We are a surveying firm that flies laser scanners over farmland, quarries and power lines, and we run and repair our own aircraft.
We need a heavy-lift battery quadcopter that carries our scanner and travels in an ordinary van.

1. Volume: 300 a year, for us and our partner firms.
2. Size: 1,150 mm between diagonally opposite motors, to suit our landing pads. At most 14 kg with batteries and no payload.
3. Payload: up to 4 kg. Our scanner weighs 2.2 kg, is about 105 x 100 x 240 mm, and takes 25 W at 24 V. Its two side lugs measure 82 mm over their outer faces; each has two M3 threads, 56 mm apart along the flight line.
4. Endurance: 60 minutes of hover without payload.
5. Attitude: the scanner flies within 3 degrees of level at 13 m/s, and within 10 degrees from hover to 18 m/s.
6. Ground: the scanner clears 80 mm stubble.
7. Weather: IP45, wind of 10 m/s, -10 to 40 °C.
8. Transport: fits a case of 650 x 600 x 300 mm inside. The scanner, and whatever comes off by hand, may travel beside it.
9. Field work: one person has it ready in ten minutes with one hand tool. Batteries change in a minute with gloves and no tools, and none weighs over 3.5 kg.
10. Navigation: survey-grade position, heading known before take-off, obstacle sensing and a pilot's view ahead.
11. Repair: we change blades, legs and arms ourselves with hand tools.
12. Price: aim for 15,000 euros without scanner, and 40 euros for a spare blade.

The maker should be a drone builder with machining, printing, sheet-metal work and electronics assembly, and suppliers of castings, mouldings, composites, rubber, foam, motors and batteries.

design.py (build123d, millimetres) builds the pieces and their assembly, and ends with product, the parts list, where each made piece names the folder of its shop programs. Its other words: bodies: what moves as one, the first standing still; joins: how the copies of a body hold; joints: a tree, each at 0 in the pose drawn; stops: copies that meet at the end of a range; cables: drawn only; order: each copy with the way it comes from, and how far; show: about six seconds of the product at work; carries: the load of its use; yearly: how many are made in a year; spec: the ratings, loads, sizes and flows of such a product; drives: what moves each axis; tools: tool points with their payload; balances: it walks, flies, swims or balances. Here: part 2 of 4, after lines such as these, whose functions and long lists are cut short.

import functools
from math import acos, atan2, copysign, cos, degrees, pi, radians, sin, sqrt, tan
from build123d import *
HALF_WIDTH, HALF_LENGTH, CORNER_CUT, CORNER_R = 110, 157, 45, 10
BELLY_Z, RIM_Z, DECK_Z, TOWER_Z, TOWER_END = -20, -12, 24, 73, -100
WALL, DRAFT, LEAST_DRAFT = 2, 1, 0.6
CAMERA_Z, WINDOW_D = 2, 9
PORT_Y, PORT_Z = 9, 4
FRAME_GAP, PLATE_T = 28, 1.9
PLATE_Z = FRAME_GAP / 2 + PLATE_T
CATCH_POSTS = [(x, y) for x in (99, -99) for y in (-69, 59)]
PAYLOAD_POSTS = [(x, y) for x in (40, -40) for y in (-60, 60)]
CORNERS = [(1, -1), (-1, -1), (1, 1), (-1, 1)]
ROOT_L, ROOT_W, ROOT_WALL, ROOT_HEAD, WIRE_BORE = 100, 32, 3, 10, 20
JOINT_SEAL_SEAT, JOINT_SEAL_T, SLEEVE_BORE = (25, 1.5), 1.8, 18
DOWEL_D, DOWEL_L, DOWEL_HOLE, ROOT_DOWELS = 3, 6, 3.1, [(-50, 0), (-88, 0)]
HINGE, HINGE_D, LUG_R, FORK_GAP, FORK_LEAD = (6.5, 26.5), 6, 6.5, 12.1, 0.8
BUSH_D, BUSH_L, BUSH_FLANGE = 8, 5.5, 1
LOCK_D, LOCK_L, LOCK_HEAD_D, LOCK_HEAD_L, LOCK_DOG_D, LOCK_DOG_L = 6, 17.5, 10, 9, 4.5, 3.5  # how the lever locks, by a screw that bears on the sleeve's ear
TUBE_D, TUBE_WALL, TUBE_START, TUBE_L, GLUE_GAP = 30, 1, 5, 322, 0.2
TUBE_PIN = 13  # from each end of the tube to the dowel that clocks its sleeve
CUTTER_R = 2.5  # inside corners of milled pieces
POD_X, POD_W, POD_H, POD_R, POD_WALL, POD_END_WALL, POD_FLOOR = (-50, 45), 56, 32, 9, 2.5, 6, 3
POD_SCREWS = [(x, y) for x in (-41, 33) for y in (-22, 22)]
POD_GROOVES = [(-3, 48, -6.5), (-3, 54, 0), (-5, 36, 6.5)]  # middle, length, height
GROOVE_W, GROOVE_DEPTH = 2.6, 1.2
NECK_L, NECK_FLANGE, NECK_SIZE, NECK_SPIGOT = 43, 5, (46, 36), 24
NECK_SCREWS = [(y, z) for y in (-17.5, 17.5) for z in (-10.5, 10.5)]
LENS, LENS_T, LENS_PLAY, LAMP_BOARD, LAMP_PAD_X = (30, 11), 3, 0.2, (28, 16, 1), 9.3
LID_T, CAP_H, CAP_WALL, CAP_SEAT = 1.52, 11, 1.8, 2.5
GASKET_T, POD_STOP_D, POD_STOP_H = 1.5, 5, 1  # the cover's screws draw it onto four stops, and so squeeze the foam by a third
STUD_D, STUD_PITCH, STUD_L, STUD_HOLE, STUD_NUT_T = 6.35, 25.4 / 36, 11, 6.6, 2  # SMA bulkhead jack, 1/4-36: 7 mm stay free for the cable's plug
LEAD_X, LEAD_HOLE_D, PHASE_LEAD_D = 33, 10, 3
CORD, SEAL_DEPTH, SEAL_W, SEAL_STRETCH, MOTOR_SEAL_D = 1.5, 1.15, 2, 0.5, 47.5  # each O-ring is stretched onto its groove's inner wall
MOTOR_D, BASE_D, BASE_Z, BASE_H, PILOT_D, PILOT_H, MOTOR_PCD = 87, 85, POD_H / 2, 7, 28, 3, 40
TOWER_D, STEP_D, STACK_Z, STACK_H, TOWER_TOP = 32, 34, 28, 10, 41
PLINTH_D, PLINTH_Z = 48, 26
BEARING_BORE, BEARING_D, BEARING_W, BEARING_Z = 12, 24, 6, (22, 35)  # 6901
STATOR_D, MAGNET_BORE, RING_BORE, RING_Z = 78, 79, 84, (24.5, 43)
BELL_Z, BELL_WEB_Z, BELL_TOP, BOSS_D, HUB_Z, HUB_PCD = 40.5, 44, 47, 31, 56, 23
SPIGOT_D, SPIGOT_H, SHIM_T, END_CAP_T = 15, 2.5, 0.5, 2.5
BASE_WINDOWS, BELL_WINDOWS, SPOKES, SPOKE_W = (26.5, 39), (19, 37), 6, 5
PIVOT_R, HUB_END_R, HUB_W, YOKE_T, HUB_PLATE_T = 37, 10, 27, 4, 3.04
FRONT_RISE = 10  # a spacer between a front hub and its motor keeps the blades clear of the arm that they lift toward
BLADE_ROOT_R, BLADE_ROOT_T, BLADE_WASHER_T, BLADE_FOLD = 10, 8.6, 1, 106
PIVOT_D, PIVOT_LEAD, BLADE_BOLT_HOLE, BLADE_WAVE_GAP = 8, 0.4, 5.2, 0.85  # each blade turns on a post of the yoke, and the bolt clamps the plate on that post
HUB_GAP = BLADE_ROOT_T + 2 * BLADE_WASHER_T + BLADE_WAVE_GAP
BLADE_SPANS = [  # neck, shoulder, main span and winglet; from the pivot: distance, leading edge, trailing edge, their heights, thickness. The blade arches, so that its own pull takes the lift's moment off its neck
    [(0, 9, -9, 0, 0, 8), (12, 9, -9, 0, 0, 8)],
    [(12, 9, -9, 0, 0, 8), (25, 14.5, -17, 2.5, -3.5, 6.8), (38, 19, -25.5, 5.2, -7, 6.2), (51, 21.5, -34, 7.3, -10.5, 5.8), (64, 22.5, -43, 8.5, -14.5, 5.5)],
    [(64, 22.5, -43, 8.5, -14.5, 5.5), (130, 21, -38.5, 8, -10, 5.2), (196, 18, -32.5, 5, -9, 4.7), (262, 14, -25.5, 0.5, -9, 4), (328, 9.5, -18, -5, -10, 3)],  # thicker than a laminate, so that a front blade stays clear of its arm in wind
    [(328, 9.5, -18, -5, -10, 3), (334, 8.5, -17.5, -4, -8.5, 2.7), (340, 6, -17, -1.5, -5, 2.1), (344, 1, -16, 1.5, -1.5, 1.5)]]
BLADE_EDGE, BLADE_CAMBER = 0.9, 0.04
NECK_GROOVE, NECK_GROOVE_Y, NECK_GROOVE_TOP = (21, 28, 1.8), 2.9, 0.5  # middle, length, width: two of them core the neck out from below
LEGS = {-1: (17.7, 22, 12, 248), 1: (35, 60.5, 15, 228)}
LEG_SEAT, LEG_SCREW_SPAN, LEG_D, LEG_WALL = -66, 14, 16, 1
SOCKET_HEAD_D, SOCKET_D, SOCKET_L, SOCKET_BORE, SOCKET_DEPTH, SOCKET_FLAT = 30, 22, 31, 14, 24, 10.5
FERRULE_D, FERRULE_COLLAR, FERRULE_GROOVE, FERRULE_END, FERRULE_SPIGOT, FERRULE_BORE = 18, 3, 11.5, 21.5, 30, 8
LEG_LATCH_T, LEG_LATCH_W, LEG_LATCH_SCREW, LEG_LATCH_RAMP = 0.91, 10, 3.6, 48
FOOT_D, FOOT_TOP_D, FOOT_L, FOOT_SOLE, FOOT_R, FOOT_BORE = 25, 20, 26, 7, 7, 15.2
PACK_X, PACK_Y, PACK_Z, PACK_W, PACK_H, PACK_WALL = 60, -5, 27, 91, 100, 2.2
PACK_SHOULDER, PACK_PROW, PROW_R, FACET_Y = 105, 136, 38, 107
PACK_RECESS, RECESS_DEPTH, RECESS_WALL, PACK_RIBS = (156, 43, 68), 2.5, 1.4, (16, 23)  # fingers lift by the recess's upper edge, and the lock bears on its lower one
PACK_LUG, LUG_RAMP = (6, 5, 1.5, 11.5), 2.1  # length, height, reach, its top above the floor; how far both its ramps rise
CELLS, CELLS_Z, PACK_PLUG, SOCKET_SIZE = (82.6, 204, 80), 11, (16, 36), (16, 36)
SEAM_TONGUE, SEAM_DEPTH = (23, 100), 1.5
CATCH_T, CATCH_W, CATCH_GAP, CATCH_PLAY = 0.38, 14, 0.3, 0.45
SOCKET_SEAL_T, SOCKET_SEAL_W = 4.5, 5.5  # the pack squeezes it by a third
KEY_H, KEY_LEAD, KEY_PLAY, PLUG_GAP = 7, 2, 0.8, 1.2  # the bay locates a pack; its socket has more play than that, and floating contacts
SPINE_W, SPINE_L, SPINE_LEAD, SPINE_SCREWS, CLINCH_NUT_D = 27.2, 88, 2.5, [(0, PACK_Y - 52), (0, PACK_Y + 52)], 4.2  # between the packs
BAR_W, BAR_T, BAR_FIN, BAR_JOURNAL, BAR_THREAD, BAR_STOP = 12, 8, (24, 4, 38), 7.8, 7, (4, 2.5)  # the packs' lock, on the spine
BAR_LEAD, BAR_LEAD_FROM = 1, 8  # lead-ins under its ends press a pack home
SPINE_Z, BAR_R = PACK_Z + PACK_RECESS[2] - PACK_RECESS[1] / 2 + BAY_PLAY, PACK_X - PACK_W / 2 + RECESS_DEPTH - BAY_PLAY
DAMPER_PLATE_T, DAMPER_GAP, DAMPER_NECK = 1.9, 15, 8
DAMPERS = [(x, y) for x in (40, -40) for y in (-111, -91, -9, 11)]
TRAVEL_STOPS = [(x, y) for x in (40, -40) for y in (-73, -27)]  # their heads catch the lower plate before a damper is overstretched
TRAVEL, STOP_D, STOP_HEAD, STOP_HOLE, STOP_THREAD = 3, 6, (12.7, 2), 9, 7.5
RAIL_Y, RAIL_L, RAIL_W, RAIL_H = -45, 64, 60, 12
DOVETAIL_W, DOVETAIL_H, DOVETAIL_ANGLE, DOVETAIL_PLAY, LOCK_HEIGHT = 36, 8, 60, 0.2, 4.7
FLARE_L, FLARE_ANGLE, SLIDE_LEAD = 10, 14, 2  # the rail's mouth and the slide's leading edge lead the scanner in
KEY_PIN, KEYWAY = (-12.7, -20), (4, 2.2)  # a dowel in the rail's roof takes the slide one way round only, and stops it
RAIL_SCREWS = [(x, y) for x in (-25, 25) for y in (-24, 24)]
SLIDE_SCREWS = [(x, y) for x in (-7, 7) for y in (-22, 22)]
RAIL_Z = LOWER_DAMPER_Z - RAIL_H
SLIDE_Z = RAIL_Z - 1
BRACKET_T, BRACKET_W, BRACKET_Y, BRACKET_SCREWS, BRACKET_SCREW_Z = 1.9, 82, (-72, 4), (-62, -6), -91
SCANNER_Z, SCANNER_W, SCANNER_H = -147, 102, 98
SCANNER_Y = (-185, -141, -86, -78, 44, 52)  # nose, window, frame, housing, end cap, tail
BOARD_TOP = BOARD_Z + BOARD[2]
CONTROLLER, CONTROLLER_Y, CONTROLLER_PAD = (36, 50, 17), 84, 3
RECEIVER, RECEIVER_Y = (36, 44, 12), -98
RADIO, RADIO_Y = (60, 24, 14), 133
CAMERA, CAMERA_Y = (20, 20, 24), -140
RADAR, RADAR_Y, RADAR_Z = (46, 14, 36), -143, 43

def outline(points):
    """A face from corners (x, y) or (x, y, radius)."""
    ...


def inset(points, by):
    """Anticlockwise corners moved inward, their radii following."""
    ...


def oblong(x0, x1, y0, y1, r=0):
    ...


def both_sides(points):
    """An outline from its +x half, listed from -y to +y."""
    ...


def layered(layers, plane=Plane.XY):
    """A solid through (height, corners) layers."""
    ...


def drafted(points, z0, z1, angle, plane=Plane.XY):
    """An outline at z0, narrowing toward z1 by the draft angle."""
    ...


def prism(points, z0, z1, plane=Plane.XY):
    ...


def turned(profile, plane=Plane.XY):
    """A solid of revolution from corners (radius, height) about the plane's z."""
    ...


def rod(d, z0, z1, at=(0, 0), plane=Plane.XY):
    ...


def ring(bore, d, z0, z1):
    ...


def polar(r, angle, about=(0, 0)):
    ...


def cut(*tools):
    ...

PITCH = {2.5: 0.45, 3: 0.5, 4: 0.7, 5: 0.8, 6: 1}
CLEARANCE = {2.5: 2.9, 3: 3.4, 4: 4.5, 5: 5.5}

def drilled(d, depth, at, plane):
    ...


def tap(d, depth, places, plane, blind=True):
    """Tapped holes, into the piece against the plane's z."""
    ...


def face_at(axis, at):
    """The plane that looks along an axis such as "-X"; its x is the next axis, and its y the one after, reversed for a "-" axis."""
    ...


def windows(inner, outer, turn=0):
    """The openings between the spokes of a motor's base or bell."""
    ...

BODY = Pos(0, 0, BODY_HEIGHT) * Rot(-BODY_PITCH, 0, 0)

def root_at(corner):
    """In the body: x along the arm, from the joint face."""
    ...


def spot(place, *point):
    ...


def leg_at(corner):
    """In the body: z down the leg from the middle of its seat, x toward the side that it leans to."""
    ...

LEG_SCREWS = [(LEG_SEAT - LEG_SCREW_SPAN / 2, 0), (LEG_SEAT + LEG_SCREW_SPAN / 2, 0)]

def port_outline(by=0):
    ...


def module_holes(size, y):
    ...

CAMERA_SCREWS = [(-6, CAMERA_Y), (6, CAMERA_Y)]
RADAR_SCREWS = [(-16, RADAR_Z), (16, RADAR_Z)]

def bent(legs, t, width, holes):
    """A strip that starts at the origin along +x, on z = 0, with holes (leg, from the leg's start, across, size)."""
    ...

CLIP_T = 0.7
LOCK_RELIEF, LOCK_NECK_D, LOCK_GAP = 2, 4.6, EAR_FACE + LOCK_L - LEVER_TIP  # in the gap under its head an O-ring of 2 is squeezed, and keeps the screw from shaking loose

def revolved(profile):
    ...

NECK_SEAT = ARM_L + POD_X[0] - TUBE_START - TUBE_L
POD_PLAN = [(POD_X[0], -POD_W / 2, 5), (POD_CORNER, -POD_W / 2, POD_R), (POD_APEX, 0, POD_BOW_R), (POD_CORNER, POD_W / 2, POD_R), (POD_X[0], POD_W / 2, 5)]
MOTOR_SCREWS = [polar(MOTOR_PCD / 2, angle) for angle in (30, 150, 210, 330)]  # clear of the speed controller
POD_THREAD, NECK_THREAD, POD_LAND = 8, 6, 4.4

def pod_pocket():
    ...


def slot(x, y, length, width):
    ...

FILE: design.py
def make_pod():
    half = POD_H / 2
    with BuildPart() as pod:
        add(prism(POD_PLAN, -half, half))
        cut(prism(pod_pocket(), -half, half - POD_FLOOR))
        add([rod(POD_STOP_D, -half - POD_STOP_H, -half, at) for at in POD_SCREWS])
        cut(rod(PILOT_D, 0, half), rod(LEAD_HOLE_D, 0, half, (LEAD_X, 0)), ring(MOTOR_SEAL_D, MOTOR_SEAL_D + 2 * SEAL_W, half - SEAL_DEPTH, half))
        cut(*[rod(CLEARANCE[4], 0, half, at) for at in MOTOR_SCREWS])
        tap(3, POD_THREAD, POD_SCREWS, face_at("-Z", -half - POD_STOP_H))
        cut(rod(NECK_SPIGOT, POD_X[0], POD_X[0] + POD_END_WALL + 1, plane=Plane.YZ), rod(NECK_SPIGOT + 2 * SEAL_W, POD_X[0], POD_X[0] + SEAL_DEPTH, plane=Plane.YZ))
        tap(3, NECK_THREAD, NECK_SCREWS, face_at("-X", POD_X[0]))
        cut(prism(slot(0, 0, LENS[0] + 2 * LENS_PLAY, LENS[1] + 2 * LENS_PLAY), POD_X[1] - LENS_T, POD_X[1], Plane.YZ), prism(slot(0, 0, LENS[0] - 4, LENS[1] - 3), POD_X[1] - POD_END_WALL, POD_X[1], Plane.YZ))
        for side in (1, -1):  # cooling grooves
            cut(*[prism(slot(x, z, length, GROOVE_W), side * (POD_W / 2 - GROOVE_DEPTH), side * POD_W / 2, Plane.XZ) for x, length, z in POD_GROOVES])
    return pod.part


def pod_blank(t, hole, opening=None):
    with BuildPart() as blank:
        with BuildSketch():
            add(outline(POD_PLAN))
            with Locations(POD_SCREWS):
                Circle(hole / 2, mode=Mode.SUBTRACT)
            if opening:
                add(outline(opening), mode=Mode.SUBTRACT)
        extrude(amount=t)
    return blank.part


GASKET_HOLE = POD_STOP_D + 0.4
GASKET_OPENING = oblong(POD_SCREWS[0][0] + 6, POD_SCREWS[2][0] - 6, 3.5 - POD_W / 2, POD_W / 2 - 3.5, 4)


def make_pod_gasket():
    return pod_blank(GASKET_T, GASKET_HOLE, GASKET_OPENING)


def make_pod_lid():
    return pod_blank(LID_T, CLEARANCE[3])


CAP_CROWN = [(-22, -16, 8), (16, -16, 7), (20, 0, 25), (16, 16, 7), (-22, 16, 8)]


@functools.cache
def cap_form():
    """The hipped cap of a front pod, which carries the antenna."""
    with BuildPart() as form:
        add(layered([(0, POD_PLAN), (CAP_SEAT + 0.5, inset(POD_PLAN, 0.15)), (CAP_SEAT + 2, inset(POD_PLAN, 2)), (CAP_H - 1.5, CAP_CROWN)]))
        add(turned([(0, CAP_H - 3), (15, CAP_H - 3), (14.5, CAP_H, 0.8), (0, CAP_H)]))
        cut(*[Pos(*at) * turned([(0, CAP_SEAT), (3.1, CAP_SEAT), (3.3, CAP_H), (0, CAP_H)]) for at in POD_SCREWS])
    return form.part


@functools.cache
def cap_room():
    with BuildPart() as room:
        add(layered([(-1, inset(POD_PLAN, CAP_WALL + 0.6)), (CAP_SEAT, inset(POD_PLAN, CAP_WALL + 0.8)), (CAP_H - 1.5 - CAP_WALL, inset(CAP_CROWN, 0.5))]))
        for x, y in POD_SCREWS:  # corner bosses
            (x0, x1), (y0, y1) = sorted((x - copysign(5, x), 2 * x)), sorted((y - copysign(5, y), 2 * y))
            cut(drafted(oblong(x0, x1, y0, y1, 5), CAP_H, -1.5, DRAFT))
        add(turned([(0, CAP_H - 4), (13, CAP_H - 4), (12.5, CAP_H - CAP_WALL), (0, CAP_H - CAP_WALL)]))
        add([rod(STUD_HOLE, CAP_H - 3, CAP_H + 1), *[rod(CLEARANCE[3], -1, CAP_SEAT + 0.5, at) for at in POD_SCREWS]])
    return room.part


def make_pod_cap():
    with BuildPart() as cap:
        add(cap_form())
        cut(cap_room())
    return cap.part


def make_lamp_lens():
    with BuildPart() as lens:
        add(prism(slot(0, 0, *LENS), 0, LENS_T))
    return lens.part


def make_lamp_board():
    with BuildPart() as board:
        add(prism(oblong(-LAMP_BOARD[0] / 2, LAMP_BOARD[0] / 2, -LAMP_BOARD[1] / 2, LAMP_BOARD[1] / 2, 2), 0, LAMP_BOARD[2]))
    return board.part


# ---------------------------------------------------------------- motors
BASE_THREAD, BELL_THREAD, SHAFT_THREAD, SHAFT_BORE = 6.5, 7, 8, 8
HUB_SCREWS = [polar(HUB_PCD / 2, 45 + 90 * k) for k in range(4)]
BASE_TOP = BASE_Z + BASE_H
BASE_UPPER = [(BASE_D / 2, BASE_TOP - 0.8), (BASE_D / 2 - 0.8, BASE_TOP), (PLINTH_D / 2, BASE_TOP), (PLINTH_D / 2, PLINTH_Z), (STEP_D / 2, PLINTH_Z), (STEP_D / 2, STACK_Z),
              (TOWER_D / 2 - 0.02, STACK_Z), (TOWER_D / 2 - 0.02, TOWER_TOP - 0.4), (TOWER_D / 2 - 0.42, TOWER_TOP)]
BASE_SHOULDER, BASE_SEAT = BEARING_D / 2 - 1.2, (BEARING_D - 0.01) / 2  # the seats are bored to tolerance M6
BASE_UPPER_BORE = [(BEARING_D / 2 + 0.4, TOWER_TOP), (BASE_SEAT, TOWER_TOP - 0.4), (BASE_SEAT, BEARING_Z[1]), (BASE_SHOULDER, BEARING_Z[1])]
BASE_LOWER_BORE = [(BASE_SHOULDER, BEARING_Z[0] + BEARING_W), (BASE_SEAT, BEARING_Z[0] + BEARING_W), (BASE_SEAT, BEARING_Z[0] - 0.5), (BEARING_D / 2 + 0.3, BEARING_Z[0] - 1), (BEARING_D / 2 + 0.3, BASE_Z - PILOT_H)]
BASE_LOWER = [(PILOT_D / 2 - 0.42, BASE_Z - PILOT_H), (PILOT_D / 2 - 0.02, BASE_Z - PILOT_H + 0.4), (PILOT_D / 2 - 0.02, BASE_Z), (BASE_D / 2 - 3, BASE_Z), (BASE_D / 2, BASE_Z + 3)]


def make_motor_base():
    with BuildPart() as base:
        add(turned([*BASE_UPPER, *BASE_UPPER_BORE, *BASE_LOWER_BORE, *BASE_LOWER]))
        extrude(Plane.XY.offset(BASE_Z) * windows(*BASE_WINDOWS), BASE_H, mode=Mode.SUBTRACT)
        tap(4, BASE_THREAD, MOTOR_SCREWS, face_at("-Z", BASE_Z))
    return base.part


BELL_UPPER = [(MOTOR_D / 2, BELL_TOP - 2), (MOTOR_D / 2 - 2, BELL_TOP), (BOSS_D / 2, BELL_TOP, 1.2), (BOSS_D / 2, HUB_Z - 0.4), (BOSS_D / 2 - 0.4, HUB_Z)]
BELL_BORE = [(BEARING_BORE / 2 + 0.3, HUB_Z), (BEARING_BORE / 2, HUB_Z - 0.3), (BEARING_BORE / 2, BELL_WEB_Z), (RING_BORE / 2 - 2, BELL_WEB_Z), (RING_BORE / 2 - 2, BELL_Z)]
BELL_LOWER = [(RING_BORE / 2 - 0.42, BELL_Z), (RING_BORE / 2 - 0.02, BELL_Z + 0.4), (RING_BORE / 2 - 0.02, RING_Z[1]), (MOTOR_D / 2, RING_Z[1])]


def make_motor_bell():
    with BuildPart() as bell:
        add(turned([*BELL_UPPER, *BELL_BORE, *BELL_LOWER]))
        extrude(Plane.XY.offset(BELL_WEB_Z) * windows(*BELL_WINDOWS), BELL_TOP - BELL_WEB_Z, mode=Mode.SUBTRACT)
        tap(3, BELL_THREAD, HUB_SCREWS, face_at("+Z", HUB_Z))
    return bell.part


SHAFT_END = BEARING_Z[0] + 0.3  # short of the cap, so that the screw clamps the inner rings
SHAFT_JOURNAL, SHAFT_SEAT = BEARING_BORE + 0.005, BEARING_BORE + 0.03  # k5 in the bearings, a press fit in the bell
SHAFT = [(0, SHAFT_END), (SHAFT_JOURNAL / 2 - 0.4, SHAFT_END), (SHAFT_JOURNAL / 2, SHAFT_END + 0.4), (SHAFT_JOURNAL / 2, BELL_WEB_Z - 2), (SHAFT_SEAT / 2, BELL_WEB_Z - 1.5), (SHAFT_SEAT / 2, HUB_Z),
         (SPIGOT_D / 2 - 0.02, HUB_Z), (SPIGOT_D / 2 - 0.02, HUB_Z + SPIGOT_H - 0.4), (SPIGOT_D / 2 - 0.42, HUB_Z + SPIGOT_H), (0, HUB_Z + SPIGOT_H)]
SHAFT_HOLLOW = 20


def make_motor_shaft():
    with BuildPart() as shaft:
        add(turned(SHAFT))
        cut(drilled(SHAFT_BORE, SHAFT_HOLLOW, (0, 0), face_at("+Z", HUB_Z + SPIGOT_H)))
        tap(4, SHAFT_THREAD, [(0, 0)], face_at("-Z", SHAFT_END))
    return shaft.part


INNER_RING_D = 15.8
SPACER = (BEARING_BORE + 0.1, 15.5, BELL_WEB_Z - BEARING_Z[1] - BEARING_W)
SLEEVE = (*SPACER[:2], BEARING_Z[1] - BEARING_Z[0] - BEARING_W - SHIM_T)  # its shim is picked to take the play out of the bearings
END_CAP = (CLEARANCE[4], 15.5, END_CAP_T)


def make_bearing_spacer():
    return revolved(oblong(SPACER[0] / 2, SPACER[1] / 2, 0, SPACER[2]))


def make_bearing_sleeve():
    return revolved(oblong(SLEEVE[0] / 2, SLEEVE[1] / 2, 0, SLEEVE[2]))


def make_shaft_cap():
    return revolved(oblong(END_CAP[0] / 2, END_CAP[1] / 2, 0, END_CAP[2]))


def make_stator():
    """Laminations with 36 wound teeth."""
    with BuildPart() as stator:
        add(ring(TOWER_D, 52, STACK_Z, STACK_Z + STACK_H))
        with PolarLocations(0, 36):
            add(prism(oblong(25.5, STATOR_D / 2 - 1.5, -2.1, 2.1), STACK_Z - 2.5, STACK_Z + STACK_H + 2))
        add(ring(STATOR_D - 4, STATOR_D, STACK_Z, STACK_Z + STACK_H))
    return stator.part


def make_magnet_ring():
    """A steel ring with 42 magnets."""
    with BuildPart() as rotor:
        add(ring(RING_BORE, MOTOR_D, *RING_Z))
        with PolarLocations(0, 42):
            add(prism(oblong(MAGNET_BORE / 2, RING_BORE / 2 + 0.3, -2.4, 2.4), STACK_Z - 0.5, STACK_Z + STACK_H + 0.5))
    return rotor.part


# ---------------------------------------------------------------- propellers
PIVOTS = [(PIVOT_R, 0), (-PIVOT_R, 0)]
PILLAR_X, PILLAR_W = (19, 25.5), 16.4
TRIM_D, TRIM_DEPTH, TRIM_WELLS = 3.4, 9, [(side * sum(PILLAR_X) / 2, y) for side in (1, -1) for y in (-4, 4)]  # for tungsten balancing putty
BLADE_Z = HUB_Z + YOKE_T + BLADE_WASHER_T + BLADE_ROOT_T / 2


def hub_plan():
    with BuildSketch() as plan:
        add(outline(both_sides([(15, -HUB_W / 2, 12), (24, -HUB_END_R, 12), (PIVOT_R + HUB_END_R, -HUB_END_R, HUB_END_R), (PIVOT_R + HUB_END_R, HUB_END_R, HUB_END_R), (24, HUB_END_R, 12), (15, HUB_W / 2, 12)])))
    return plan.sketch


def make_hub_yoke():
    with BuildPart() as yoke:
        extrude(hub_plan(), YOKE_T)
        add([prism(oblong(min(side * x for x in PILLAR_X), max(side * x for x in PILLAR_X), -PILLAR_W / 2, PILLAR_W / 2, 1), YOKE_T, YOKE_T + HUB_GAP) for side in (1, -1)])
        top = YOKE_T + HUB_GAP
        add([Pos(*at) * turned([(0, YOKE_T), (PIVOT_D / 2, YOKE_T), (PIVOT_D / 2, top - PIVOT_LEAD), (PIVOT_D / 2 - PIVOT_LEAD, top), (0, top)]) for at in PIVOTS])
        cut(rod(SPIGOT_D, 0, YOKE_T), *[rod(CLEARANCE[3], 0, YOKE_T, at) for at in HUB_SCREWS], *[rod(BLADE_BOLT_HOLE, 0, top, at) for at in PIVOTS])
        cut(*[drilled(TRIM_D, TRIM_DEPTH, at, face_at("+Z", top)) for at in TRIM_WELLS])
    return yoke.part


def make_hub_plate():
    with BuildPart() as plate:
        extrude(hub_plan(), HUB_PLATE_T)
        cut(*[rod(6, 0, HUB_PLATE_T, at) for at in HUB_SCREWS], *[rod(BLADE_BOLT_HOLE, 0, HUB_PLATE_T, at) for at in PIVOTS])
    return plate.part


def make_hub_spacer():
    """Sits on a front motor's spigot, and has a like spigot for the yoke."""
    bore, spigot = SPIGOT_D / 2 - 2, SPIGOT_D / 2 - 0.02
    with BuildPart() as spacer:
        add(turned([(bore, SPIGOT_H + 0.5), (SPIGOT_D / 2, SPIGOT_H + 0.5), (SPIGOT_D / 2, 0), (BOSS_D / 2, 0), (BOSS_D / 2, FRONT_RISE), (spigot, FRONT_RISE),
                    (spigot, FRONT_RISE + SPIGOT_H - 0.4), (spigot - 0.4, FRONT_RISE + SPIGOT_H), (bore, FRONT_RISE + SPIGOT_H)]))
        cut(*[rod(CLEARANCE[3], 0, FRONT_RISE, at) for at in HUB_SCREWS])
    return spacer.part


def make_blade_washer():
    return revolved(oblong(PIVOT_D / 2 + 0.15, BLADE_ROOT_R - 1, 0, BLADE_WASHER_T))


def blade_line(row, swell):
    """Points from the leading edge to the trailing edge: the upper face (swell 1), the lower (-1) or the mean line (0)."""
    x, lead, trail, z_lead, z_trail, thick = row
    foil = min(max((x - 12) / 28, 0), 1)  # the neck's section grows into the aerofoil
    points = []
    for k in range(11):
        u = (1 - cos(pi * k / 10)) / 2
        fullness = foil * 2.6 * sqrt(u) * (1 - u) + (1 - foil) * (4 * u * (1 - u)) ** 0.4
        mean = z_lead + (z_trail - z_lead) * u + foil * BLADE_CAMBER * (lead - trail) * 4 * u * (1 - u)
        points.append(Vector(x, lead + (trail - lead) * u, mean + swell * (BLADE_EDGE + (thick - BLADE_EDGE) * fullness) / 2))
    return points


def blade_spline(points):
    return Edge.make_spline(points, parameters=list(range(len(points))))


def blade_section(row):
    upper, lower = blade_line(row, 1), blade_line(row, -1)[::-1]
    return Wire([blade_spline(upper), Edge.make_line(upper[-1], lower[0]), blade_spline(lower), Edge.make_line(lower[-1], upper[0])])


def neck_grooves():
    middle, length, width = NECK_GROOVE
    return [drafted(slot(middle, side * NECK_GROOVE_Y, length, width), -BLADE_ROOT_T / 2 - 1, NECK_GROOVE_TOP, DRAFT) for side in (1, -1)]


def blade(hand):
    """Along +x from its pivot; hand 1 turns anticlockwise seen from above."""
    half = BLADE_ROOT_T / 2
    with BuildPart() as piece:
        add([Solid.make_loft([blade_section(row) for row in span]) for span in BLADE_SPANS])
        add(turned([(0, -half), (BLADE_ROOT_R - 0.2, -half, 0.5), (BLADE_ROOT_R, -0.2), (BLADE_ROOT_R, 0.2), (BLADE_ROOT_R - 0.2, half, 0.5), (0, half)], Plane((0, 0, 0), (-1, 0, 0), (0, 0, 1))))
        cut(rod(PIVOT_D + 0.2, -half, half), *neck_grooves())
        if hand < 0:
            mirror(about=Plane.XZ, mode=Mode.REPLACE)
    return piece.part


def make_anticlockwise_blade():
    return blade(1)


def make_clockwise_blade():
    return blade(-1)


# ---------------------------------------------------------------- legs
LEG_THREAD, LEG_LATCH_THREAD = 7, 5


def socket_profile(corner):
    head = LEGS[corner[1]][2]
    end = head + SOCKET_L
    outside = [(SOCKET_HEAD_D / 2, -12), (SOCKET_HEAD_D / 2, head - 4), (SOCKET_D / 2, head), (SOCKET_D / 2, end - 0.5), (SOCKET_D / 2 - 0.5, end)]
    return outside, [(SOCKET_BORE / 2 + 0.5, end), (SOCKET_BORE / 2, end - 0.5), (SOCKET_BORE / 2, end - SOCKET_DEPTH + 1), (0, end - SOCKET_DEPTH + 1)]


def seat_plane(corner):
    """The socket's slanted face, in its own frame."""
    return Plane(leg_at(corner).inverse() * root_at(corner) * Pos(LEG_SEAT, 0, -PLATE_Z))


def latch_side(corner):
    """The socket's y side that looks forward or outward, and carries the latch."""
    return corner[0]


def leg_socket(corner):
    outside, inside = socket_profile(corner)
    head, side = LEGS[corner[1]][2], latch_side(corner)
    flat = face_at("+Y" if side > 0 else "-Y", side * SOCKET_FLAT)
    with BuildPart() as socket:
        add(turned([(0, -12), *outside, *inside]))
        cut(prism(oblong(-30, 30, -30, 30), 0, 30, seat_plane(corner)))
        tap(4, LEG_THREAD, [(x - LEG_SEAT, y) for x, y in LEG_SCREWS], seat_plane(corner))
        cut(prism(oblong(head - 0.5, head + SOCKET_L + 1, -12, 12), 0, 8, flat))
        tap(3, LEG_LATCH_THREAD, [(head + LEG_LATCH_SCREW, 0)], flat)
    return socket.part


def make_front_left_socket():
    return leg_socket(CORNERS[0])


def make_front_right_socket():
    return leg_socket(CORNERS[1])


def make_rear_left_socket():
    return leg_socket(CORNERS[2])


def make_rear_right_socket():
    return leg_socket(CORNERS[3])


FERRULE_PLUG, FERRULE_TIP, FERRULE_NECK_D = SOCKET_DEPTH - 2, FERRULE_END + FERRULE_SPIGOT, LEG_D - 2 * LEG_WALL - GLUE_GAP
FERRULE_PLUG_SIDE = [(SOCKET_BORE / 2 - 0.83, -FERRULE_PLUG), (SOCKET_BORE / 2 - 0.03, -FERRULE_PLUG + 0.8), (SOCKET_BORE / 2 - 0.03, 0), (FERRULE_D / 2 - 0.4, 0), (FERRULE_D / 2, 0.4)]
FERRULE_RAMP = [(FERRULE_D / 2, FERRULE_COLLAR), (FERRULE_NECK_D / 2, FERRULE_COLLAR + (FERRULE_D - FERRULE_NECK_D) / 2 / tan(radians(LEG_LATCH_RAMP)))]
FERRULE_SPIGOT_SIDE = [(FERRULE_D / 2, FERRULE_END - 0.4), (FERRULE_D / 2 - 0.4, FERRULE_END), (FERRULE_NECK_D / 2, FERRULE_END), (FERRULE_NECK_D / 2, FERRULE_TIP - 0.6), (FERRULE_NECK_D / 2 - 0.6, FERRULE_TIP)]


def make_leg_ferrule():
    """Its collar bears on the socket's end, at z = 0; the latch presses on the ramp behind it, and the tube is glued on the spigot."""
    groove = [*FERRULE_RAMP, (FERRULE_NECK_D / 2, FERRULE_GROOVE), (FERRULE_D / 2, FERRULE_GROOVE)]
    return revolved([*FERRULE_PLUG_SIDE, *groove, *FERRULE_SPIGOT_SIDE, (FERRULE_BORE / 2, FERRULE_TIP), (FERRULE_BORE / 2, -FERRULE_PLUG)])


LATCH_BEND = 3.7
LEG_LATCH = ([(SOCKET_L, -LEG_LATCH_RAMP, LATCH_BEND), (0.95, LEG_LATCH_RAMP + 45, LATCH_BEND), (3, 0, 0)], LEG_LATCH_T, LEG_LATCH_W, [(0, LEG_LATCH_SCREW + 0.3, 0, CLEARANCE[3])])


def make_leg_latch():
    """A leaf that draws the ferrule home, and lets it go at a pull of about 30 N."""
    return bent(*LEG_LATCH)


FOOT = [(0, FOOT_SOLE), (FOOT_D / 2, FOOT_SOLE, FOOT_R), (FOOT_D / 2, FOOT_SOLE - FOOT_R - 2), (FOOT_TOP_D / 2, FOOT_SOLE - FOOT_L, 1), (FOOT_BORE / 2, FOOT_SOLE - FOOT_L), (FOOT_BORE / 2, 0), (0, 0)]


def make_foot():
    """The tube's end stands on z = 0."""
    return revolved(FOOT)


# ---------------------------------------------------------------- packs
PACK_PLAN = both_sides([(0, -PACK_PROW, PROW_R), (PACK_W / 2, -PACK_SHOULDER, 6), (PACK_W / 2, PACK_SHOULDER, 6), (0, PACK_PROW, PROW_R)])
PACK_SIDE = [(-145, 0), (145, 0), (145, PACK_H - 145 + FACET_Y), (FACET_Y, PACK_H, 3), (-FACET_Y, PACK_H, 3), (-145, PACK_H - 145 + FACET_Y)]
CATCH_YS = [y - PACK_Y for x, y in CATCH_POSTS if x > 0]
RECESS_PLAN = oblong(-PACK_RECESS[0] / 2, PACK_RECESS[0] / 2, PACK_RECESS[2] - PACK_RECESS[1] / 2, PACK_RECESS[2] + PACK_RECESS[1] / 2, 10)
TRAY = (80, 200, 1.5)  # the cells are stuck on it, and it spreads their weight over the ribs

TRAY_Z = CELLS_Z - TRAY[2]
GAUGE_PLANE = Plane((0, -FACET_Y, PACK_H), (1, 0, 0), (0, -1, 1))


@functools.cache
def pack_form():
    """Half a case, from the seam at x = 0. Two like halves make one."""
    side = PACK_W / 2
    with BuildPart() as form:
        add(drafted(PACK_SIDE, 0, side + 3, LEAST_DRAFT, Plane.YZ))
        add(prism(PACK_PLAN, -1, PACK_H + 1), mode=Mode.INTERSECT)
        cut(drafted(RECESS_PLAN, side - RECESS_DEPTH, side + 1, -DRAFT, Plane.YZ))
        add([drafted(slot(0, z, 106, 3.2), side - 0.2, side + 0.6, 40, Plane.YZ) for z in PACK_RIBS])
        length, height, reach, z = PACK_LUG
        add([layered([(side - 0.2, oblong(y - length / 2, y + length / 2, z - height, z)), (side + reach, oblong(y - length / 2 + 0.2, y + length / 2 - 0.2, z - height + LUG_RAMP, z - LUG_RAMP))], Plane.YZ) for y in CATCH_YS])
    return form.part


@functools.cache
def pack_room():
    side, lean = PACK_W / 2 - PACK_WALL, tan(radians(LEAST_DRAFT))
    with BuildPart() as room:
        add(drafted(inset(PACK_SIDE, PACK_WALL - 4 * lean), -4, side + 1, LEAST_DRAFT, Plane.YZ))
        add(prism(inset(PACK_PLAN, PACK_WALL), -1, PACK_H + 1), mode=Mode.INTERSECT)
        cut(drafted(inset(RECESS_PLAN, -PACK_WALL), PACK_W / 2 - RECESS_DEPTH - RECESS_WALL, side + 1, -DRAFT, Plane.YZ))
        add(drafted(oblong(-PACK_PLUG[1] / 2 - 0.3, PACK_PLUG[1] / 2 + 0.3, -1, PACK_WALL + 1), -4, PACK_PLUG[0] / 2 + 0.1, LEAST_DRAFT, Plane.YZ))
        add(seam_strips(-SEAM_TONGUE[1] - 0.2, 0.2 - SEAM_TONGUE[0], -4, SEAM_DEPTH + 0.2, PACK_WALL / 2, 0.5))
        for y in (-1, 1):  # for the gauge's lead at one end and a breather at the other
            add(Pos(0, y * (FACET_Y + 9), PACK_H - 9) * Rot(-y * 45, 0, 0) * drafted(oblong(-2.3, 2.3, -4, 1), -4, 2.2, DRAFT, Plane.YZ))
    return room.part


def seam_strips(y0, y1, x0, x1, step, past):
    """Along the floor and the top, at the inner half of the wall."""
    return [prism(oblong(y0, y1, *heights), x0, x1, Plane.YZ) for heights in ((step, PACK_WALL + past), (PACK_H - PACK_WALL - past, PACK_H - step))]


def pack_ribs():
    """Ribs under the cells' tray, over the cells and at their ends, and the tongues that locate the other half while the glue sets."""
    side, lean, lead_way = PACK_W / 2 - PACK_WALL + 0.5, tan(radians(LEAST_DRAFT)), 14
    ribs = seam_strips(*SEAM_TONGUE, -SEAM_DEPTH, 0, PACK_WALL / 2 + 0.15, 0)
    under_tray = [(y, lead_way * (y < 0), PACK_WALL - 0.5, TRAY_Z) for y in (-85, -35, 35, 85)]
    over_cells = [(y, 0, CELLS_Z + CELLS[2] + 0.3, PACK_H - PACK_WALL + 0.5) for y in (45, 85)]
    at_ends = [(end * (CELLS[1] / 2 + 1.1), lead_way, CELLS_Z + 3, CELLS_Z + CELLS[2] - 3) for end in (1, -1)]
    for y, start, z0, z1 in under_tray + over_cells + at_ends:
        section = lambda x: (x, oblong(y - 0.45 - (x + 3) * lean, y + 0.45 + (x + 3) * lean, z0 + (side - x) * lean * (z0 > PACK_WALL), z1 - (side - x) * lean * (z1 < PACK_H - PACK_WALL)))
        ribs.append(layered([section(start), section(side)], Plane.YZ))
    return ribs


def make_pack_half():
    with BuildPart() as half:
        add(pack_form())
        cut(pack_room())
        add(pack_ribs())
    return half.part


CELL_PAD, CELL_PAD_Z = (180, 30, 3), 27.5  # the case squeezes it to 2
GUARD = (60, 64, 0.91)
BMS = (56, 60, 4.5)
CELL_PAD_PLAN = oblong(-CELL_PAD[0] / 2, CELL_PAD[0] / 2, -CELL_PAD[1] / 2, CELL_PAD[1] / 2, 5)


def make_cell_pad():
    with BuildPart() as pad:
        add(prism(CELL_PAD_PLAN, 0, CELL_PAD[2]))
    return pad.part


SOCKET_HOLE = inset(oblong(-SOCKET_SIZE[0] / 2, SOCKET_SIZE[0] / 2, -SOCKET_SIZE[1] / 2, SOCKET_SIZE[1] / 2, 2), -0.5)
SOCKET_SEAL_PLAN = inset(SOCKET_HOLE, -SOCKET_SEAL_W)


def make_socket_seal():
    with BuildPart() as seal:
        add(prism(SOCKET_SEAL_PLAN, 0, SOCKET_SEAL_T))
        cut(prism(SOCKET_HOLE, 0, SOCKET_SEAL_T))
    return seal.part


def make_cell_tray():
    with BuildPart() as tray:
        add(prism(oblong(-TRAY[0] / 2, TRAY[0] / 2, -TRAY[1] / 2, TRAY[1] / 2, 4), 0, TRAY[2]))
    return tray.part


BAR_SEAL_GAP = 1.2  # an O-ring squeezed to this keeps the lock as it is set, and rain out of its hole
BAR_NECK = WALL + BAR_SEAL_GAP


def make_pack_lock():
    """A quarter turn of its fin puts the bar's ends into the recesses of both packs. Its journal passes through the spine's top, at z = 0."""
    w, (length, width, height) = BAR_W / 2, BAR_FIN
    with BuildPart() as lock:
        add(rod(2 * BAR_R, 0, BAR_T))
        add(prism(oblong(-BAR_R - 1, BAR_R + 1, -w, w), 0, BAR_T), mode=Mode.INTERSECT)
        vee = BAR_LEAD + 0.5
        lead = prism(both_sides([(vee, 0), (0, vee)]), 0, BAR_R, Plane.YZ) + turned([(0, 0), (vee, 0), (0, vee)])
        cut(*[Rot(0, 0, turn) * Pos(BAR_LEAD_FROM, side * (w + 0.5)) * lead for turn in (0, 180) for side in (1, -1)])
        add(prism(slot(0, 0, length, width), BAR_T, BAR_T + height))
        add(rod(BAR_JOURNAL, -BAR_NECK, 0))
        tap(4, BAR_THREAD, [(0, 0)], face_at("-Z", -BAR_NECK))
    return lock.part


def make_guard_plate():
    with BuildPart() as plate:
        add(prism(oblong(-GUARD[0] / 2, GUARD[0] / 2, -GUARD[1] / 2, GUARD[1] / 2, 4), 0, GUARD[2]))
    return plate.part


CATCH_BEND, CATCH_TAIL, CATCH_OPEN = 1.6, 5, 8
CATCH_X = PACK_X + PACK_W / 2 + CATCH_GAP  # the inner face of its upright
CATCH_HOOK = PACK_Z + PACK_LUG[3] - CATCH_PLAY - DECK_Z - CATCH_BEND - CATCH_T  # the window's top, from the bend
CATCH_WINDOW = (PACK_LUG[1], PACK_LUG[0] + 2 * CATCH_PLAY)
PACK_CATCH = ([(CATCH_X - CATCH_POSTS[0][0] + CATCH_TAIL - CATCH_BEND, 90, CATCH_BEND), (CATCH_HOOK + 2, -35, CATCH_BEND), (4.5, 0, 0)], CATCH_T, CATCH_W,
              [(0, CATCH_TAIL, 0, CLEARANCE[3]), (1, CATCH_HOOK - CATCH_WINDOW[0] / 2, 0, CATCH_WINDOW)])


def make_pack_catch():
    """A leaf whose window snaps over the pack's lug. Its slanted tab leads the pack in, and the lug's ramp bends it aside at a pull of about 14 N."""
    return bent(*PACK_CATCH)


# ---------------------------------------------------------------- payload mount
def damper_plate(plan, holes, openings):
    with BuildPart() as plate:
        with BuildSketch():
            add(outline(plan))
            for d, places in [(DAMPER_NECK, DAMPERS), *holes]:
                with Locations(places):
                    Circle(d / 2, mode=Mode.SUBTRACT)
            add([outline(opening) for opening in openings], mode=Mode.SUBTRACT)
        extrude(amount=DAMPER_PLATE_T)
    return plate.part


def make_upper_damper_plate():
    plan = both_sides([(22, -104, 8), (32, -120, 6), (49, -120, 8), (49, 86, 8), (32, 86, 6), (22, 72, 8)])
    return damper_plate(plan, [(CLEARANCE[4], PAYLOAD_POSTS), (CLEARANCE[3], TRAVEL_STOPS)], [oblong(-28, 28, -88, 56, 10)])


PAYLOAD_SOCKET, PAYLOAD_PLUG = (30, 9, RAIL_H), (24, 8, 6.5)
SOCKET_Y = RAIL_Y + RAIL_L / 2 + PAYLOAD_PLUG[1] + PAYLOAD_SOCKET[1] / 2
PAYLOAD_SOCKET_SCREWS = [(-11, SOCKET_Y), (11, SOCKET_Y)]


def make_lower_damper_plate():
    plan = both_sides([(20, -98, 8), (32, -120, 6), (49, -120, 8), (49, 20, 8), (32, 20, 6), (24, 10, 8)])
    screws = [*[(x, y + RAIL_Y) for x, y in RAIL_SCREWS], *PAYLOAD_SOCKET_SCREWS]
    return damper_plate(plan, [(CLEARANCE[3], screws), (8, [(0, SOCKET_Y)]), (STOP_HOLE, TRAVEL_STOPS + [at for at in PAYLOAD_POSTS if at[1] < 0])], [oblong(-10, 10, -84, -20, 6)])


STOP_L = DAMPER_GAP + DAMPER_PLATE_T + TRAVEL
TRAVEL_STOP = [(0, 0), (STOP_D / 2 - 0.3, 0), (STOP_D / 2, -0.3), (STOP_D / 2, -STOP_L), (STOP_HEAD[0] / 2, -STOP_L), (STOP_HEAD[0] / 2, -STOP_L - STOP_HEAD[1]), (0, -STOP_L - STOP_HEAD[1])]


def make_travel_stop():
    """Hangs from the upper plate, at z = 0, and passes freely through the lower one."""
    with BuildPart() as stop:
        add(turned(TRAVEL_STOP))
        tap(3, STOP_THREAD, [(0, 0)], face_at("+Z", 0))
    return stop.part


DOVETAIL_MOUTH = DOVETAIL_W - 2 * DOVETAIL_H / tan(radians(DOVETAIL_ANGLE))
RAIL_THREAD, SLIDE_NOTCH = 7, RAIL_W / 2 + LOCK_GAP - LOCK_L


def flare_at(side):
    """Along y lies the roof's edge where the rail's mouth widens."""
    return Pos(side * DOVETAIL_W / 2, FLARE_L - RAIL_L / 2) * Rot(0, 0, side * FLARE_ANGLE)


def make_dovetail_rail():
    undercut = (DOVETAIL_W - DOVETAIL_MOUTH) / 2
    with BuildPart() as rail:
        add(prism(oblong(-RAIL_W / 2, RAIL_W / 2, -RAIL_L / 2, RAIL_L / 2, 3), 0, RAIL_H))
        cut(prism([(-DOVETAIL_MOUTH / 2, 0), (DOVETAIL_MOUTH / 2, 0), (DOVETAIL_W / 2, DOVETAIL_H), (-DOVETAIL_W / 2, DOVETAIL_H)], -RAIL_L, RAIL_L, Plane.XZ))
        cut(*[flare_at(side) * prism([(-side * 12, 0), (-side * undercut, 0), (0, DOVETAIL_H), (-side * 12, DOVETAIL_H)], -3, 2 * FLARE_L, Plane.XZ) for side in (1, -1)])
        cut(rod(DOWEL_D, DOVETAIL_H, RAIL_H, KEY_PIN))
        tap(3, RAIL_THREAD, RAIL_SCREWS, face_at("+Z", RAIL_H))
        tap(LOCK_D, RAIL_W / 2 - DOVETAIL_MOUTH / 2, [(0, LOCK_HEIGHT)], face_at("+X", RAIL_W / 2), blind=False)
    return rail.part


SLIDE_H = RAIL_Z - SLIDE_Z + DOVETAIL_H - 0.2
SLIDE_LAND = 0.8


def slide_flank(side, z):
    """All the play lies on the lock screw's side; the screw presses the other flank home."""
    return side * (DOVETAIL_MOUTH / 2 + (z - RAIL_Z + SLIDE_Z) / tan(radians(DOVETAIL_ANGLE))) - DOVETAIL_PLAY * (side > 0)


def make_dovetail_slide():
    flank = lambda side: [(slide_flank(side, min(z, SLIDE_H - SLIDE_LAND)), z) for z in (0, SLIDE_H - SLIDE_LAND, SLIDE_H)]
    with BuildPart() as slide:
        add(prism([*flank(1), *flank(-1)[::-1]], -RAIL_L / 2, RAIL_L / 2, Plane.XZ))
        cut(prism(oblong(SLIDE_NOTCH, 30, -CUTTER_R - 0.3, CUTTER_R + 0.3, 1.7), 0, SLIDE_H))  # for the lock screw
        cut(prism(oblong(-7, 7, -15, 15, 4), 0, SLIDE_H))
        cut(prism(oblong(KEY_PIN[0] - KEYWAY[0] / 2, KEY_PIN[0] + KEYWAY[0] / 2, KEY_PIN[1] - DOWEL_D / 2, RAIL_L, KEYWAY[0] / 2), SLIDE_H - KEYWAY[1], SLIDE_H))
        cut(prism([(RAIL_L / 2 - SLIDE_LEAD, SLIDE_H), (RAIL_L / 2, SLIDE_H - SLIDE_LEAD), (RAIL_L / 2, SLIDE_H)], -DOVETAIL_W, DOVETAIL_W, Plane.YZ))
        tap(3, SLIDE_H, SLIDE_SCREWS, face_at("-Z", 0), blind=False)
    return slide.part


BRACKET_R = 2
BRACKET_LEG = SLIDE_Z - BRACKET_T - BRACKET_R - BRACKET_SCREW_Z + 5
BRACKET_MID = sum(BRACKET_Y) / 2
PAYLOAD_PLUG_SCREWS = [(x, RAIL_Y + RAIL_L / 2 + PAYLOAD_PLUG[1] / 2) for x in (-8, 8)]
SCANNER_BRACKET = ([(BRACKET_LEG, 90, BRACKET_R), (BRACKET_W - 2 * BRACKET_R, 90, BRACKET_R), (BRACKET_LEG, 0, 0)], BRACKET_T, BRACKET_Y[1] - BRACKET_Y[0],
                   [(leg, along, y - BRACKET_MID, CLEARANCE[3]) for leg, along in ((0, 5), (2, BRACKET_LEG - 5)) for y in BRACKET_SCREWS]
                   + [(1, BRACKET_W / 2 - BRACKET_R + x, y - BRACKET_MID, CLEARANCE[3]) for x, y in [*[(x, y + RAIL_Y) for x, y in SLIDE_SCREWS], *PAYLOAD_PLUG_SCREWS]]
                   + [(1, BRACKET_W / 2 - BRACKET_R, PAYLOAD_PLUG_SCREWS[0][1] - BRACKET_MID, 5)])


def make_scanner_bracket():
    return bent(*SCANNER_BRACKET)


def make_controller_pad():
    with BuildPart() as pad:
        add(prism(oblong(-CONTROLLER[0] / 2, CONTROLLER[0] / 2, -CONTROLLER[1] / 2, CONTROLLER[1] / 2, 3), 0, CONTROLLER_PAD))
    return pad.part


# ---------------------------------------------------------------- bought units
def module(size, holes=(), plane=Plane.XY, r=2, depth=6):
    """A cased unit that stands on z = 0, with M3 holes."""
    with BuildPart() as unit:
        add(prism(oblong(-size[0] / 2, size[0] / 2, -size[1] / 2, size[1] / 2, r), 0, size[2]))
        if holes:
            cut(*[rod(3, 0, -depth, at, plane) for at in holes])
    return unit.part


def tapped(holes, plane, depth=6, d=3):
    return [{"male": False, "d": d, "pitch": PITCH[d], "from": spot(plane.location, *at, 0), "to": spot(plane.location, *at, -depth)} for at in holes]


UNDERSIDE = face_at("-Z", 0)
UNITS = {  # size, tapped holes, their face
    "Satellite receiver": (RECEIVER, module_holes(RECEIVER, 0), UNDERSIDE),
    "Radio": (RADIO, module_holes(RADIO, 0), UNDERSIDE),
    "Radar": (RADAR, [(RADAR[2] / 2, x) for x, _ in RADAR_SCREWS], face_at("+Y", RADAR[1] / 2)),
    "Payload socket": (PAYLOAD_SOCKET, [(x, 0) for x, _ in PAYLOAD_SOCKET_SCREWS], face_at("+Z", PAYLOAD_SOCKET[2])),
    "Payload plug": (PAYLOAD_PLUG, [(x, 0) for x, _ in PAYLOAD_PLUG_SCREWS], UNDERSIDE),
    "Camera": (CAMERA, [(x, 0) for x, _ in CAMERA_SCREWS], face_at("+Z", CAMERA[2])),
}


def make_camera():
    with BuildPart() as camera:
        add(module(*UNITS["Camera"]))
        add(rod(WINDOW_D + 1, CAMERA[1] / 2, HALF_LENGTH + CAMERA_Y - 3, (0, CAMERA[2] - FRAME_GAP / 2 + CAMERA_Z), Plane.XZ))
    return camera.part


def make_service_port():
    """A sealed USB socket under its rubber flap."""
    flank = HALF_WIDTH - (7 - RIM_Z) * tan(radians(DRAFT)) - 0.7
    with BuildPart() as port:
        add(prism(port_outline(0.4), flank, flank + 1.2, Plane.YZ))
        add(prism(oblong(PORT_Y - 7, PORT_Y + 7, PORT_Z - 4, PORT_Z + 4, 2), flank - 8, flank, Plane.YZ))
    return port.part


PACK_KEY = [(-5, -14, 2), (5, -14, 2), (5, 9, 2), (0, 14, 2), (-5, 14, 2)]  # its cut corner takes the pack one way round only


def make_pack_socket():
    top = PACK_Z - BOARD_TOP
    with BuildPart() as socket:
        add(module((*SOCKET_SIZE, top - PLUG_GAP)))
        add(layered([(top - PLUG_GAP, PACK_KEY), (top + KEY_H - KEY_LEAD, PACK_KEY), (top + KEY_H, inset(PACK_KEY, KEY_LEAD - 0.5))]))
    return socket.part


def make_pack_plug():
    with BuildPart() as plug:
        seat = PACK_WALL + 0.15  # its flange is sealed onto the case's floor
        add(module((*PACK_PLUG, seat), r=1))
        add(prism(oblong(-PACK_PLUG[0] / 2 - 3, PACK_PLUG[0] / 2 + 3, -PACK_PLUG[1] / 2 - 3, PACK_PLUG[1] / 2 + 3, 2), seat, TRAY_Z - 0.5))
        cut(prism(inset(PACK_KEY, -KEY_PLAY), 0, KEY_H + PLUG_GAP))
    return plug.part


def gauge_face(width, depth, thick, within=None):
    """A segment that lies on the pack's slanted facet, which has a slight ridge at the seam."""
    lean = tan(radians(LEAST_DRAFT))
    with BuildPart() as face:
        with BuildSketch(GAUGE_PLANE.offset(-1)):
            with Locations((0, -2)):
                Ellipse(width / 2, depth)
                Rectangle(width, 2 * depth, align=(Align.CENTER, Align.MIN), mode=Mode.SUBTRACT)
        extrude(amount=1 + thick)
        cut(GAUGE_PLANE * prism([(-50, -50 * lean), (-50, -3), (50, -3), (50, -50 * lean), (0, 0)], -5, 40, Plane.XZ))
        if within:
            cut(within)
    return face.part


def make_gauge():
    """With its raised power button, and two charge lamps to each side."""
    with BuildPart() as gauge:
        add(gauge_face(48, 19, 1))
        add(GAUGE_PLANE * Pos(0, -10) * turned([(0, 0.5), (4.5, 0.5), (4.5, 1.4), (3.8, 1.8), (0, 1.8)]))
        add([rod(2, 0.5, 1.3, (side * x, -8), GAUGE_PLANE) for side in (1, -1) for x in (9, 14)])
    return gauge.part


def make_gauge_bezel():
    return gauge_face(70, 23, 0.7, make_gauge())


def stub_antenna(d, length, seal=None):
    """Its stud points to -z; seal is the inner diameter of an O-ring's groove in its base."""
    with BuildPart() as antenna:
        add(turned([(0, -STUD_L), (STUD_D / 2, -STUD_L), (STUD_D / 2, 0), (d / 2, 0), (d / 2 - 0.3, length, 2), (0, length)]))
        if seal:
            cut(ring(seal, seal + 2 * SEAL_W, 0, SEAL_DEPTH))
    return antenna.part


def make_arm_tube():
    with BuildPart() as piece:
        add(ring(TUBE_D - 2 * TUBE_WALL, TUBE_D, 0, TUBE_L))
        cut(*[rod(DOWEL_HOLE, 0, -TUBE_D, (0, z), Plane.XZ) for z in (TUBE_PIN, TUBE_L - TUBE_PIN)])
    return piece.part


def make_damper():
    n, t, g = DAMPER_NECK / 2, DAMPER_PLATE_T, DAMPER_GAP
    return revolved([(1.5, -t - 1.8), (n + 0.5, -t - 1.8), (n + 1.8, -t), (n, -t), (n, 0), (n + 2, 0), (n + 2, 1.5), (n + 5, g / 2, 8), (n + 2, g - 1.5), (n + 2, g), (n, g), (n, g + t), (n + 1.8, g + t), (n + 0.5, g + t + 1.8), (1.5, g + t + 1.8)])


def scanner_block(w, h, r, y0, y1):
    return prism(oblong(-w / 2, w / 2, -h / 2, h / 2, r), -y1, -y0, Plane.XZ)


SCANNER_LUG_HOLES = [(BRACKET_SCREW_Z - SCANNER_Z, y) for y in BRACKET_SCREWS]


def scanner_lug_faces():
    return [([(y, side * z) for z, y in SCANNER_LUG_HOLES], face_at("+X" if side > 0 else "-X", side * BRACKET_W / 2)) for side in (1, -1)]


def make_scanner_housing():
    top = SCANNER_H / 2
    with BuildPart() as housing:
        add(scanner_block(SCANNER_W, SCANNER_H, 8, *SCANNER_Y[3:5]))
        add(prism(oblong(-28, 28, -64, -2, 3), top, SLIDE_Z - BRACKET_T - 2.5 - SCANNER_Z))  # the inertial unit
        for side in (1, -1):
            add(prism(oblong(*sorted((side * (BRACKET_W / 2 - 8), side * BRACKET_W / 2)), *BRACKET_Y, 2), top, top + 12))
            cut(*[prism(oblong(y, y + 3, -30, 30, 1.4), side * (SCANNER_W / 2 - 1.5), side * SCANNER_W, Plane.YZ) for y in range(-14, 34, 8)])
        for holes, plane in scanner_lug_faces():
            cut(*[rod(3, 0, -7, at, plane) for at in holes])
    return housing.part


def make_scanner_frame():
    with BuildPart() as frame:
        add(scanner_block(SCANNER_W + 2, SCANNER_H + 2, 8, *SCANNER_Y[2:4]))
    return frame.part


SCANNER_STUDS = [(x, z) for x in (-45.5, 45.5) for z in (-43.5, 43.5)]


def make_scanner_stud():
    """The head of one of the screws that close the scanner."""
    with BuildPart() as head:
        add(turned([(0, 0), (3.5, 0), (3.5, 2.5), (3, 3), (0, 3)]))
        with BuildSketch(face_at("+Z", 3)):
            RegularPolygon(1.5, 6, major_radius=False)
        extrude(amount=-2, mode=Mode.SUBTRACT)
    return head.part


def make_scanner_end_cap():
    with BuildPart() as cap:
        add(scanner_block(SCANNER_W + 2, SCANNER_H + 2, 8, *SCANNER_Y[4:6]))
    return cap.part


def make_scanner_window():
    with BuildPart() as window:
        add(scanner_block(82, 80, 4, *SCANNER_Y[1:3]))
    return window.part


SCANNER_RING_D = 58


def make_scanner_head():
    nose, back = -SCANNER_Y[0], -SCANNER_Y[1]
    rows = [(back, 94, 88, 7), (back + 18, 92, 86, 8), (back + 28, 88, 83, 12), (back + 38, 75, 73, 21), (nose - 0.6, SCANNER_RING_D + 2, SCANNER_RING_D + 2, SCANNER_RING_D / 2)]
    with BuildPart() as head:
        loft([Plane.XZ.offset(y) * outline(oblong(-w / 2, w / 2, -h / 2, h / 2, r)) for y, w, h, r in rows])
        y, w, h, r = rows[1]
        cut(scanner_block(w + 4, h + 4, r, -y - 0.4, 0.4 - y) - scanner_block(w - 1.6, h - 1.6, r, -y - 1, 1 - y))  # the seam of its front cover
    return head.part


def make_scanner_lamp():
    with BuildPart() as lamp:
        add(turned(oblong(SCANNER_RING_D / 2 - 4.5, SCANNER_RING_D / 2, -SCANNER_Y[0] - 0.6, -SCANNER_Y[0]), Plane.XZ))
    return lamp.part


def make_scanner_plug():
    with BuildPart() as plug:
        add(turned([(0, 0), (9, 0), (9, 3), (4.5, 3), (4.5, 11, 1), (0, 11)], Plane((SCANNER_W / 2 + 1, SCANNER_Y[2] + 4, -2), (0, 1, 0), (1, 0, 0))))
    return plug.part


# ---------------------------------------------------------------- standard parts
def screw(head, d, length):
    """head: (diameter, height, diameter of the crown)"""
    return revolved([(0, -length), (d / 2 - 0.35, -length), (d / 2, 0.35 - length), (d / 2, 0), (head[0] / 2, 0), (head[0] / 2, head[1] * (0.9 if head[2] > 0.8 * head[0] else 0.25)), (head[2] / 2, head[1]), (0, head[1])])


def cap_screw(d, length):
    return screw({3: (5.5, 3, 5), 4: (7, 4, 6.3), 5: (8.5, 5, 7.7)}[d], d, length)


def button_screw(d, length):
    return screw({3: (5.7, 1.65, 2.3), 4: (7.6, 2.2, 3.1)}[d], d, length)


def nut(d, across, height, collar=0):
    with BuildPart() as piece:
        with BuildSketch():
            RegularPolygon(across / 2, 6, major_radius=False)
        extrude(amount=height)
        if collar:
            add(rod(across - 0.5, height, collar))
        cut(rod(d, 0, height + collar))
    return piece.part


def washer(bore, d, t):
    return revolved(oblong(bore / 2, d / 2, 0, t))


def dowel():
    r = DOWEL_D / 2
    return revolved([(0, 0), (r - 0.3, 0), (r, 0.3), (r, DOWEL_L - 0.3), (r - 0.3, DOWEL_L), (0, DOWEL_L)])


def clinch_nut():
    return revolved([(1.5, -0.9), (CLINCH_NUT_D / 2, -0.9), (CLINCH_NUT_D / 2, 0), (3.15, 0), (3.15, 1.5), (1.5, 1.5)])


def e_clip(groove, d):
    with BuildPart() as clip:
        add(ring(groove, d, 0, CLIP_T))
        cut(prism([(0, -groove * 0.42), (d, -d * 0.3), (d, d * 0.3), (0, groove * 0.42)], 0, CLIP_T))
    return clip.part


def make_bearing_outer_ring():
    """With its balls and seals."""
    bore, seal = INNER_RING_D / 2 + 0.05, 10.2
    return revolved([(bore, 0.3), (seal, 0.3), (seal, 0), (BEARING_D / 2, 0), (BEARING_D / 2, BEARING_W), (seal, BEARING_W), (seal, BEARING_W - 0.3), (bore, BEARING_W - 0.3)])


def make_hinge_bush():
    # Drawn as pressed in, without its oversize
    return revolved([(HINGE_D / 2 + 0.02, 0), (6, 0), (6, BUSH_FLANGE), (BUSH_D / 2, BUSH_FLANGE), (BUSH_D / 2, BUSH_L), (HINGE_D / 2 + 0.02, BUSH_L)])


def grommet(bore, hole, wall, lip):
    return revolved([(bore / 2, -1.5), (lip, -1.5), (lip, 0), (hole / 2, 0), (hole / 2, wall), (lip, wall), (lip, wall + 1.5), (bore / 2, wall + 1.5)])


def pierced(piece, holes):
    """A rubber piece that grips each lead in a hole of its own: (diameter, place)."""
    with BuildPart() as seal:
        add(piece)
        cut(*[rod(d, -20, 20, at) for d, at in holes])
    return seal.part


ARM_LEADS = [(3.4, (3.5, 0.5)), (3.4, (-3.5, 0.5)), (2.4, (0, -3.5)), (2.4, (0, 4.5))]  # plus, minus, CAN and, in a front arm, the antenna's
TUBE_PLUG_L = NECK_SEAT + 3


def tube_plug(leads):
    return pierced(rod(WIRE_BORE + 0.6, 0, TUBE_PLUG_L), leads)


def make_joint_seal():
    """Lines the root's cable bore. Its flange stands proud of the joint face, at z = 0, and the sleeve squeezes it by a sixth."""
    seat, bore = -JOINT_SEAL_SEAT[1], WIRE_BORE / 2
    return revolved([(bore - 1.5, -ROOT_HEAD), (bore + 0.2, -ROOT_HEAD), (bore + 0.2, seat), (bore + 2, seat), (bore + 2, seat + JOINT_SEAL_T), (bore - 1.5, seat + JOINT_SEAL_T)])


def make_sleeve_liner():
    """Lines the arm sleeve's cable bore. Its round bead stands past the joint face, and the leads bend over that when the arm folds."""
    bore, bead, seat = 6.5, 7.8, SLEEVE_BORE / 2 + 0.2
    return revolved([(bore, -2, 0.9), (bead, -2, 0.35), (bead, 1.5), (seat, 1.5), (seat, TUBE_START), (seat + 2, TUBE_START), (seat + 2, TUBE_START + 1.5), (bore, TUBE_START + 1.5, 0.9)])


def o_ring(bore, cord=CORD):
    with BuildPart() as seal:
        Torus((bore + cord) / 2, cord / 2)
    return seal.part


# ---------------------------------------------------------------- where the copies lie
SIDES = ["front left", "front right", "rear left", "rear right"]
ROOTS = [BODY * root_at(c) for c in CORNERS]
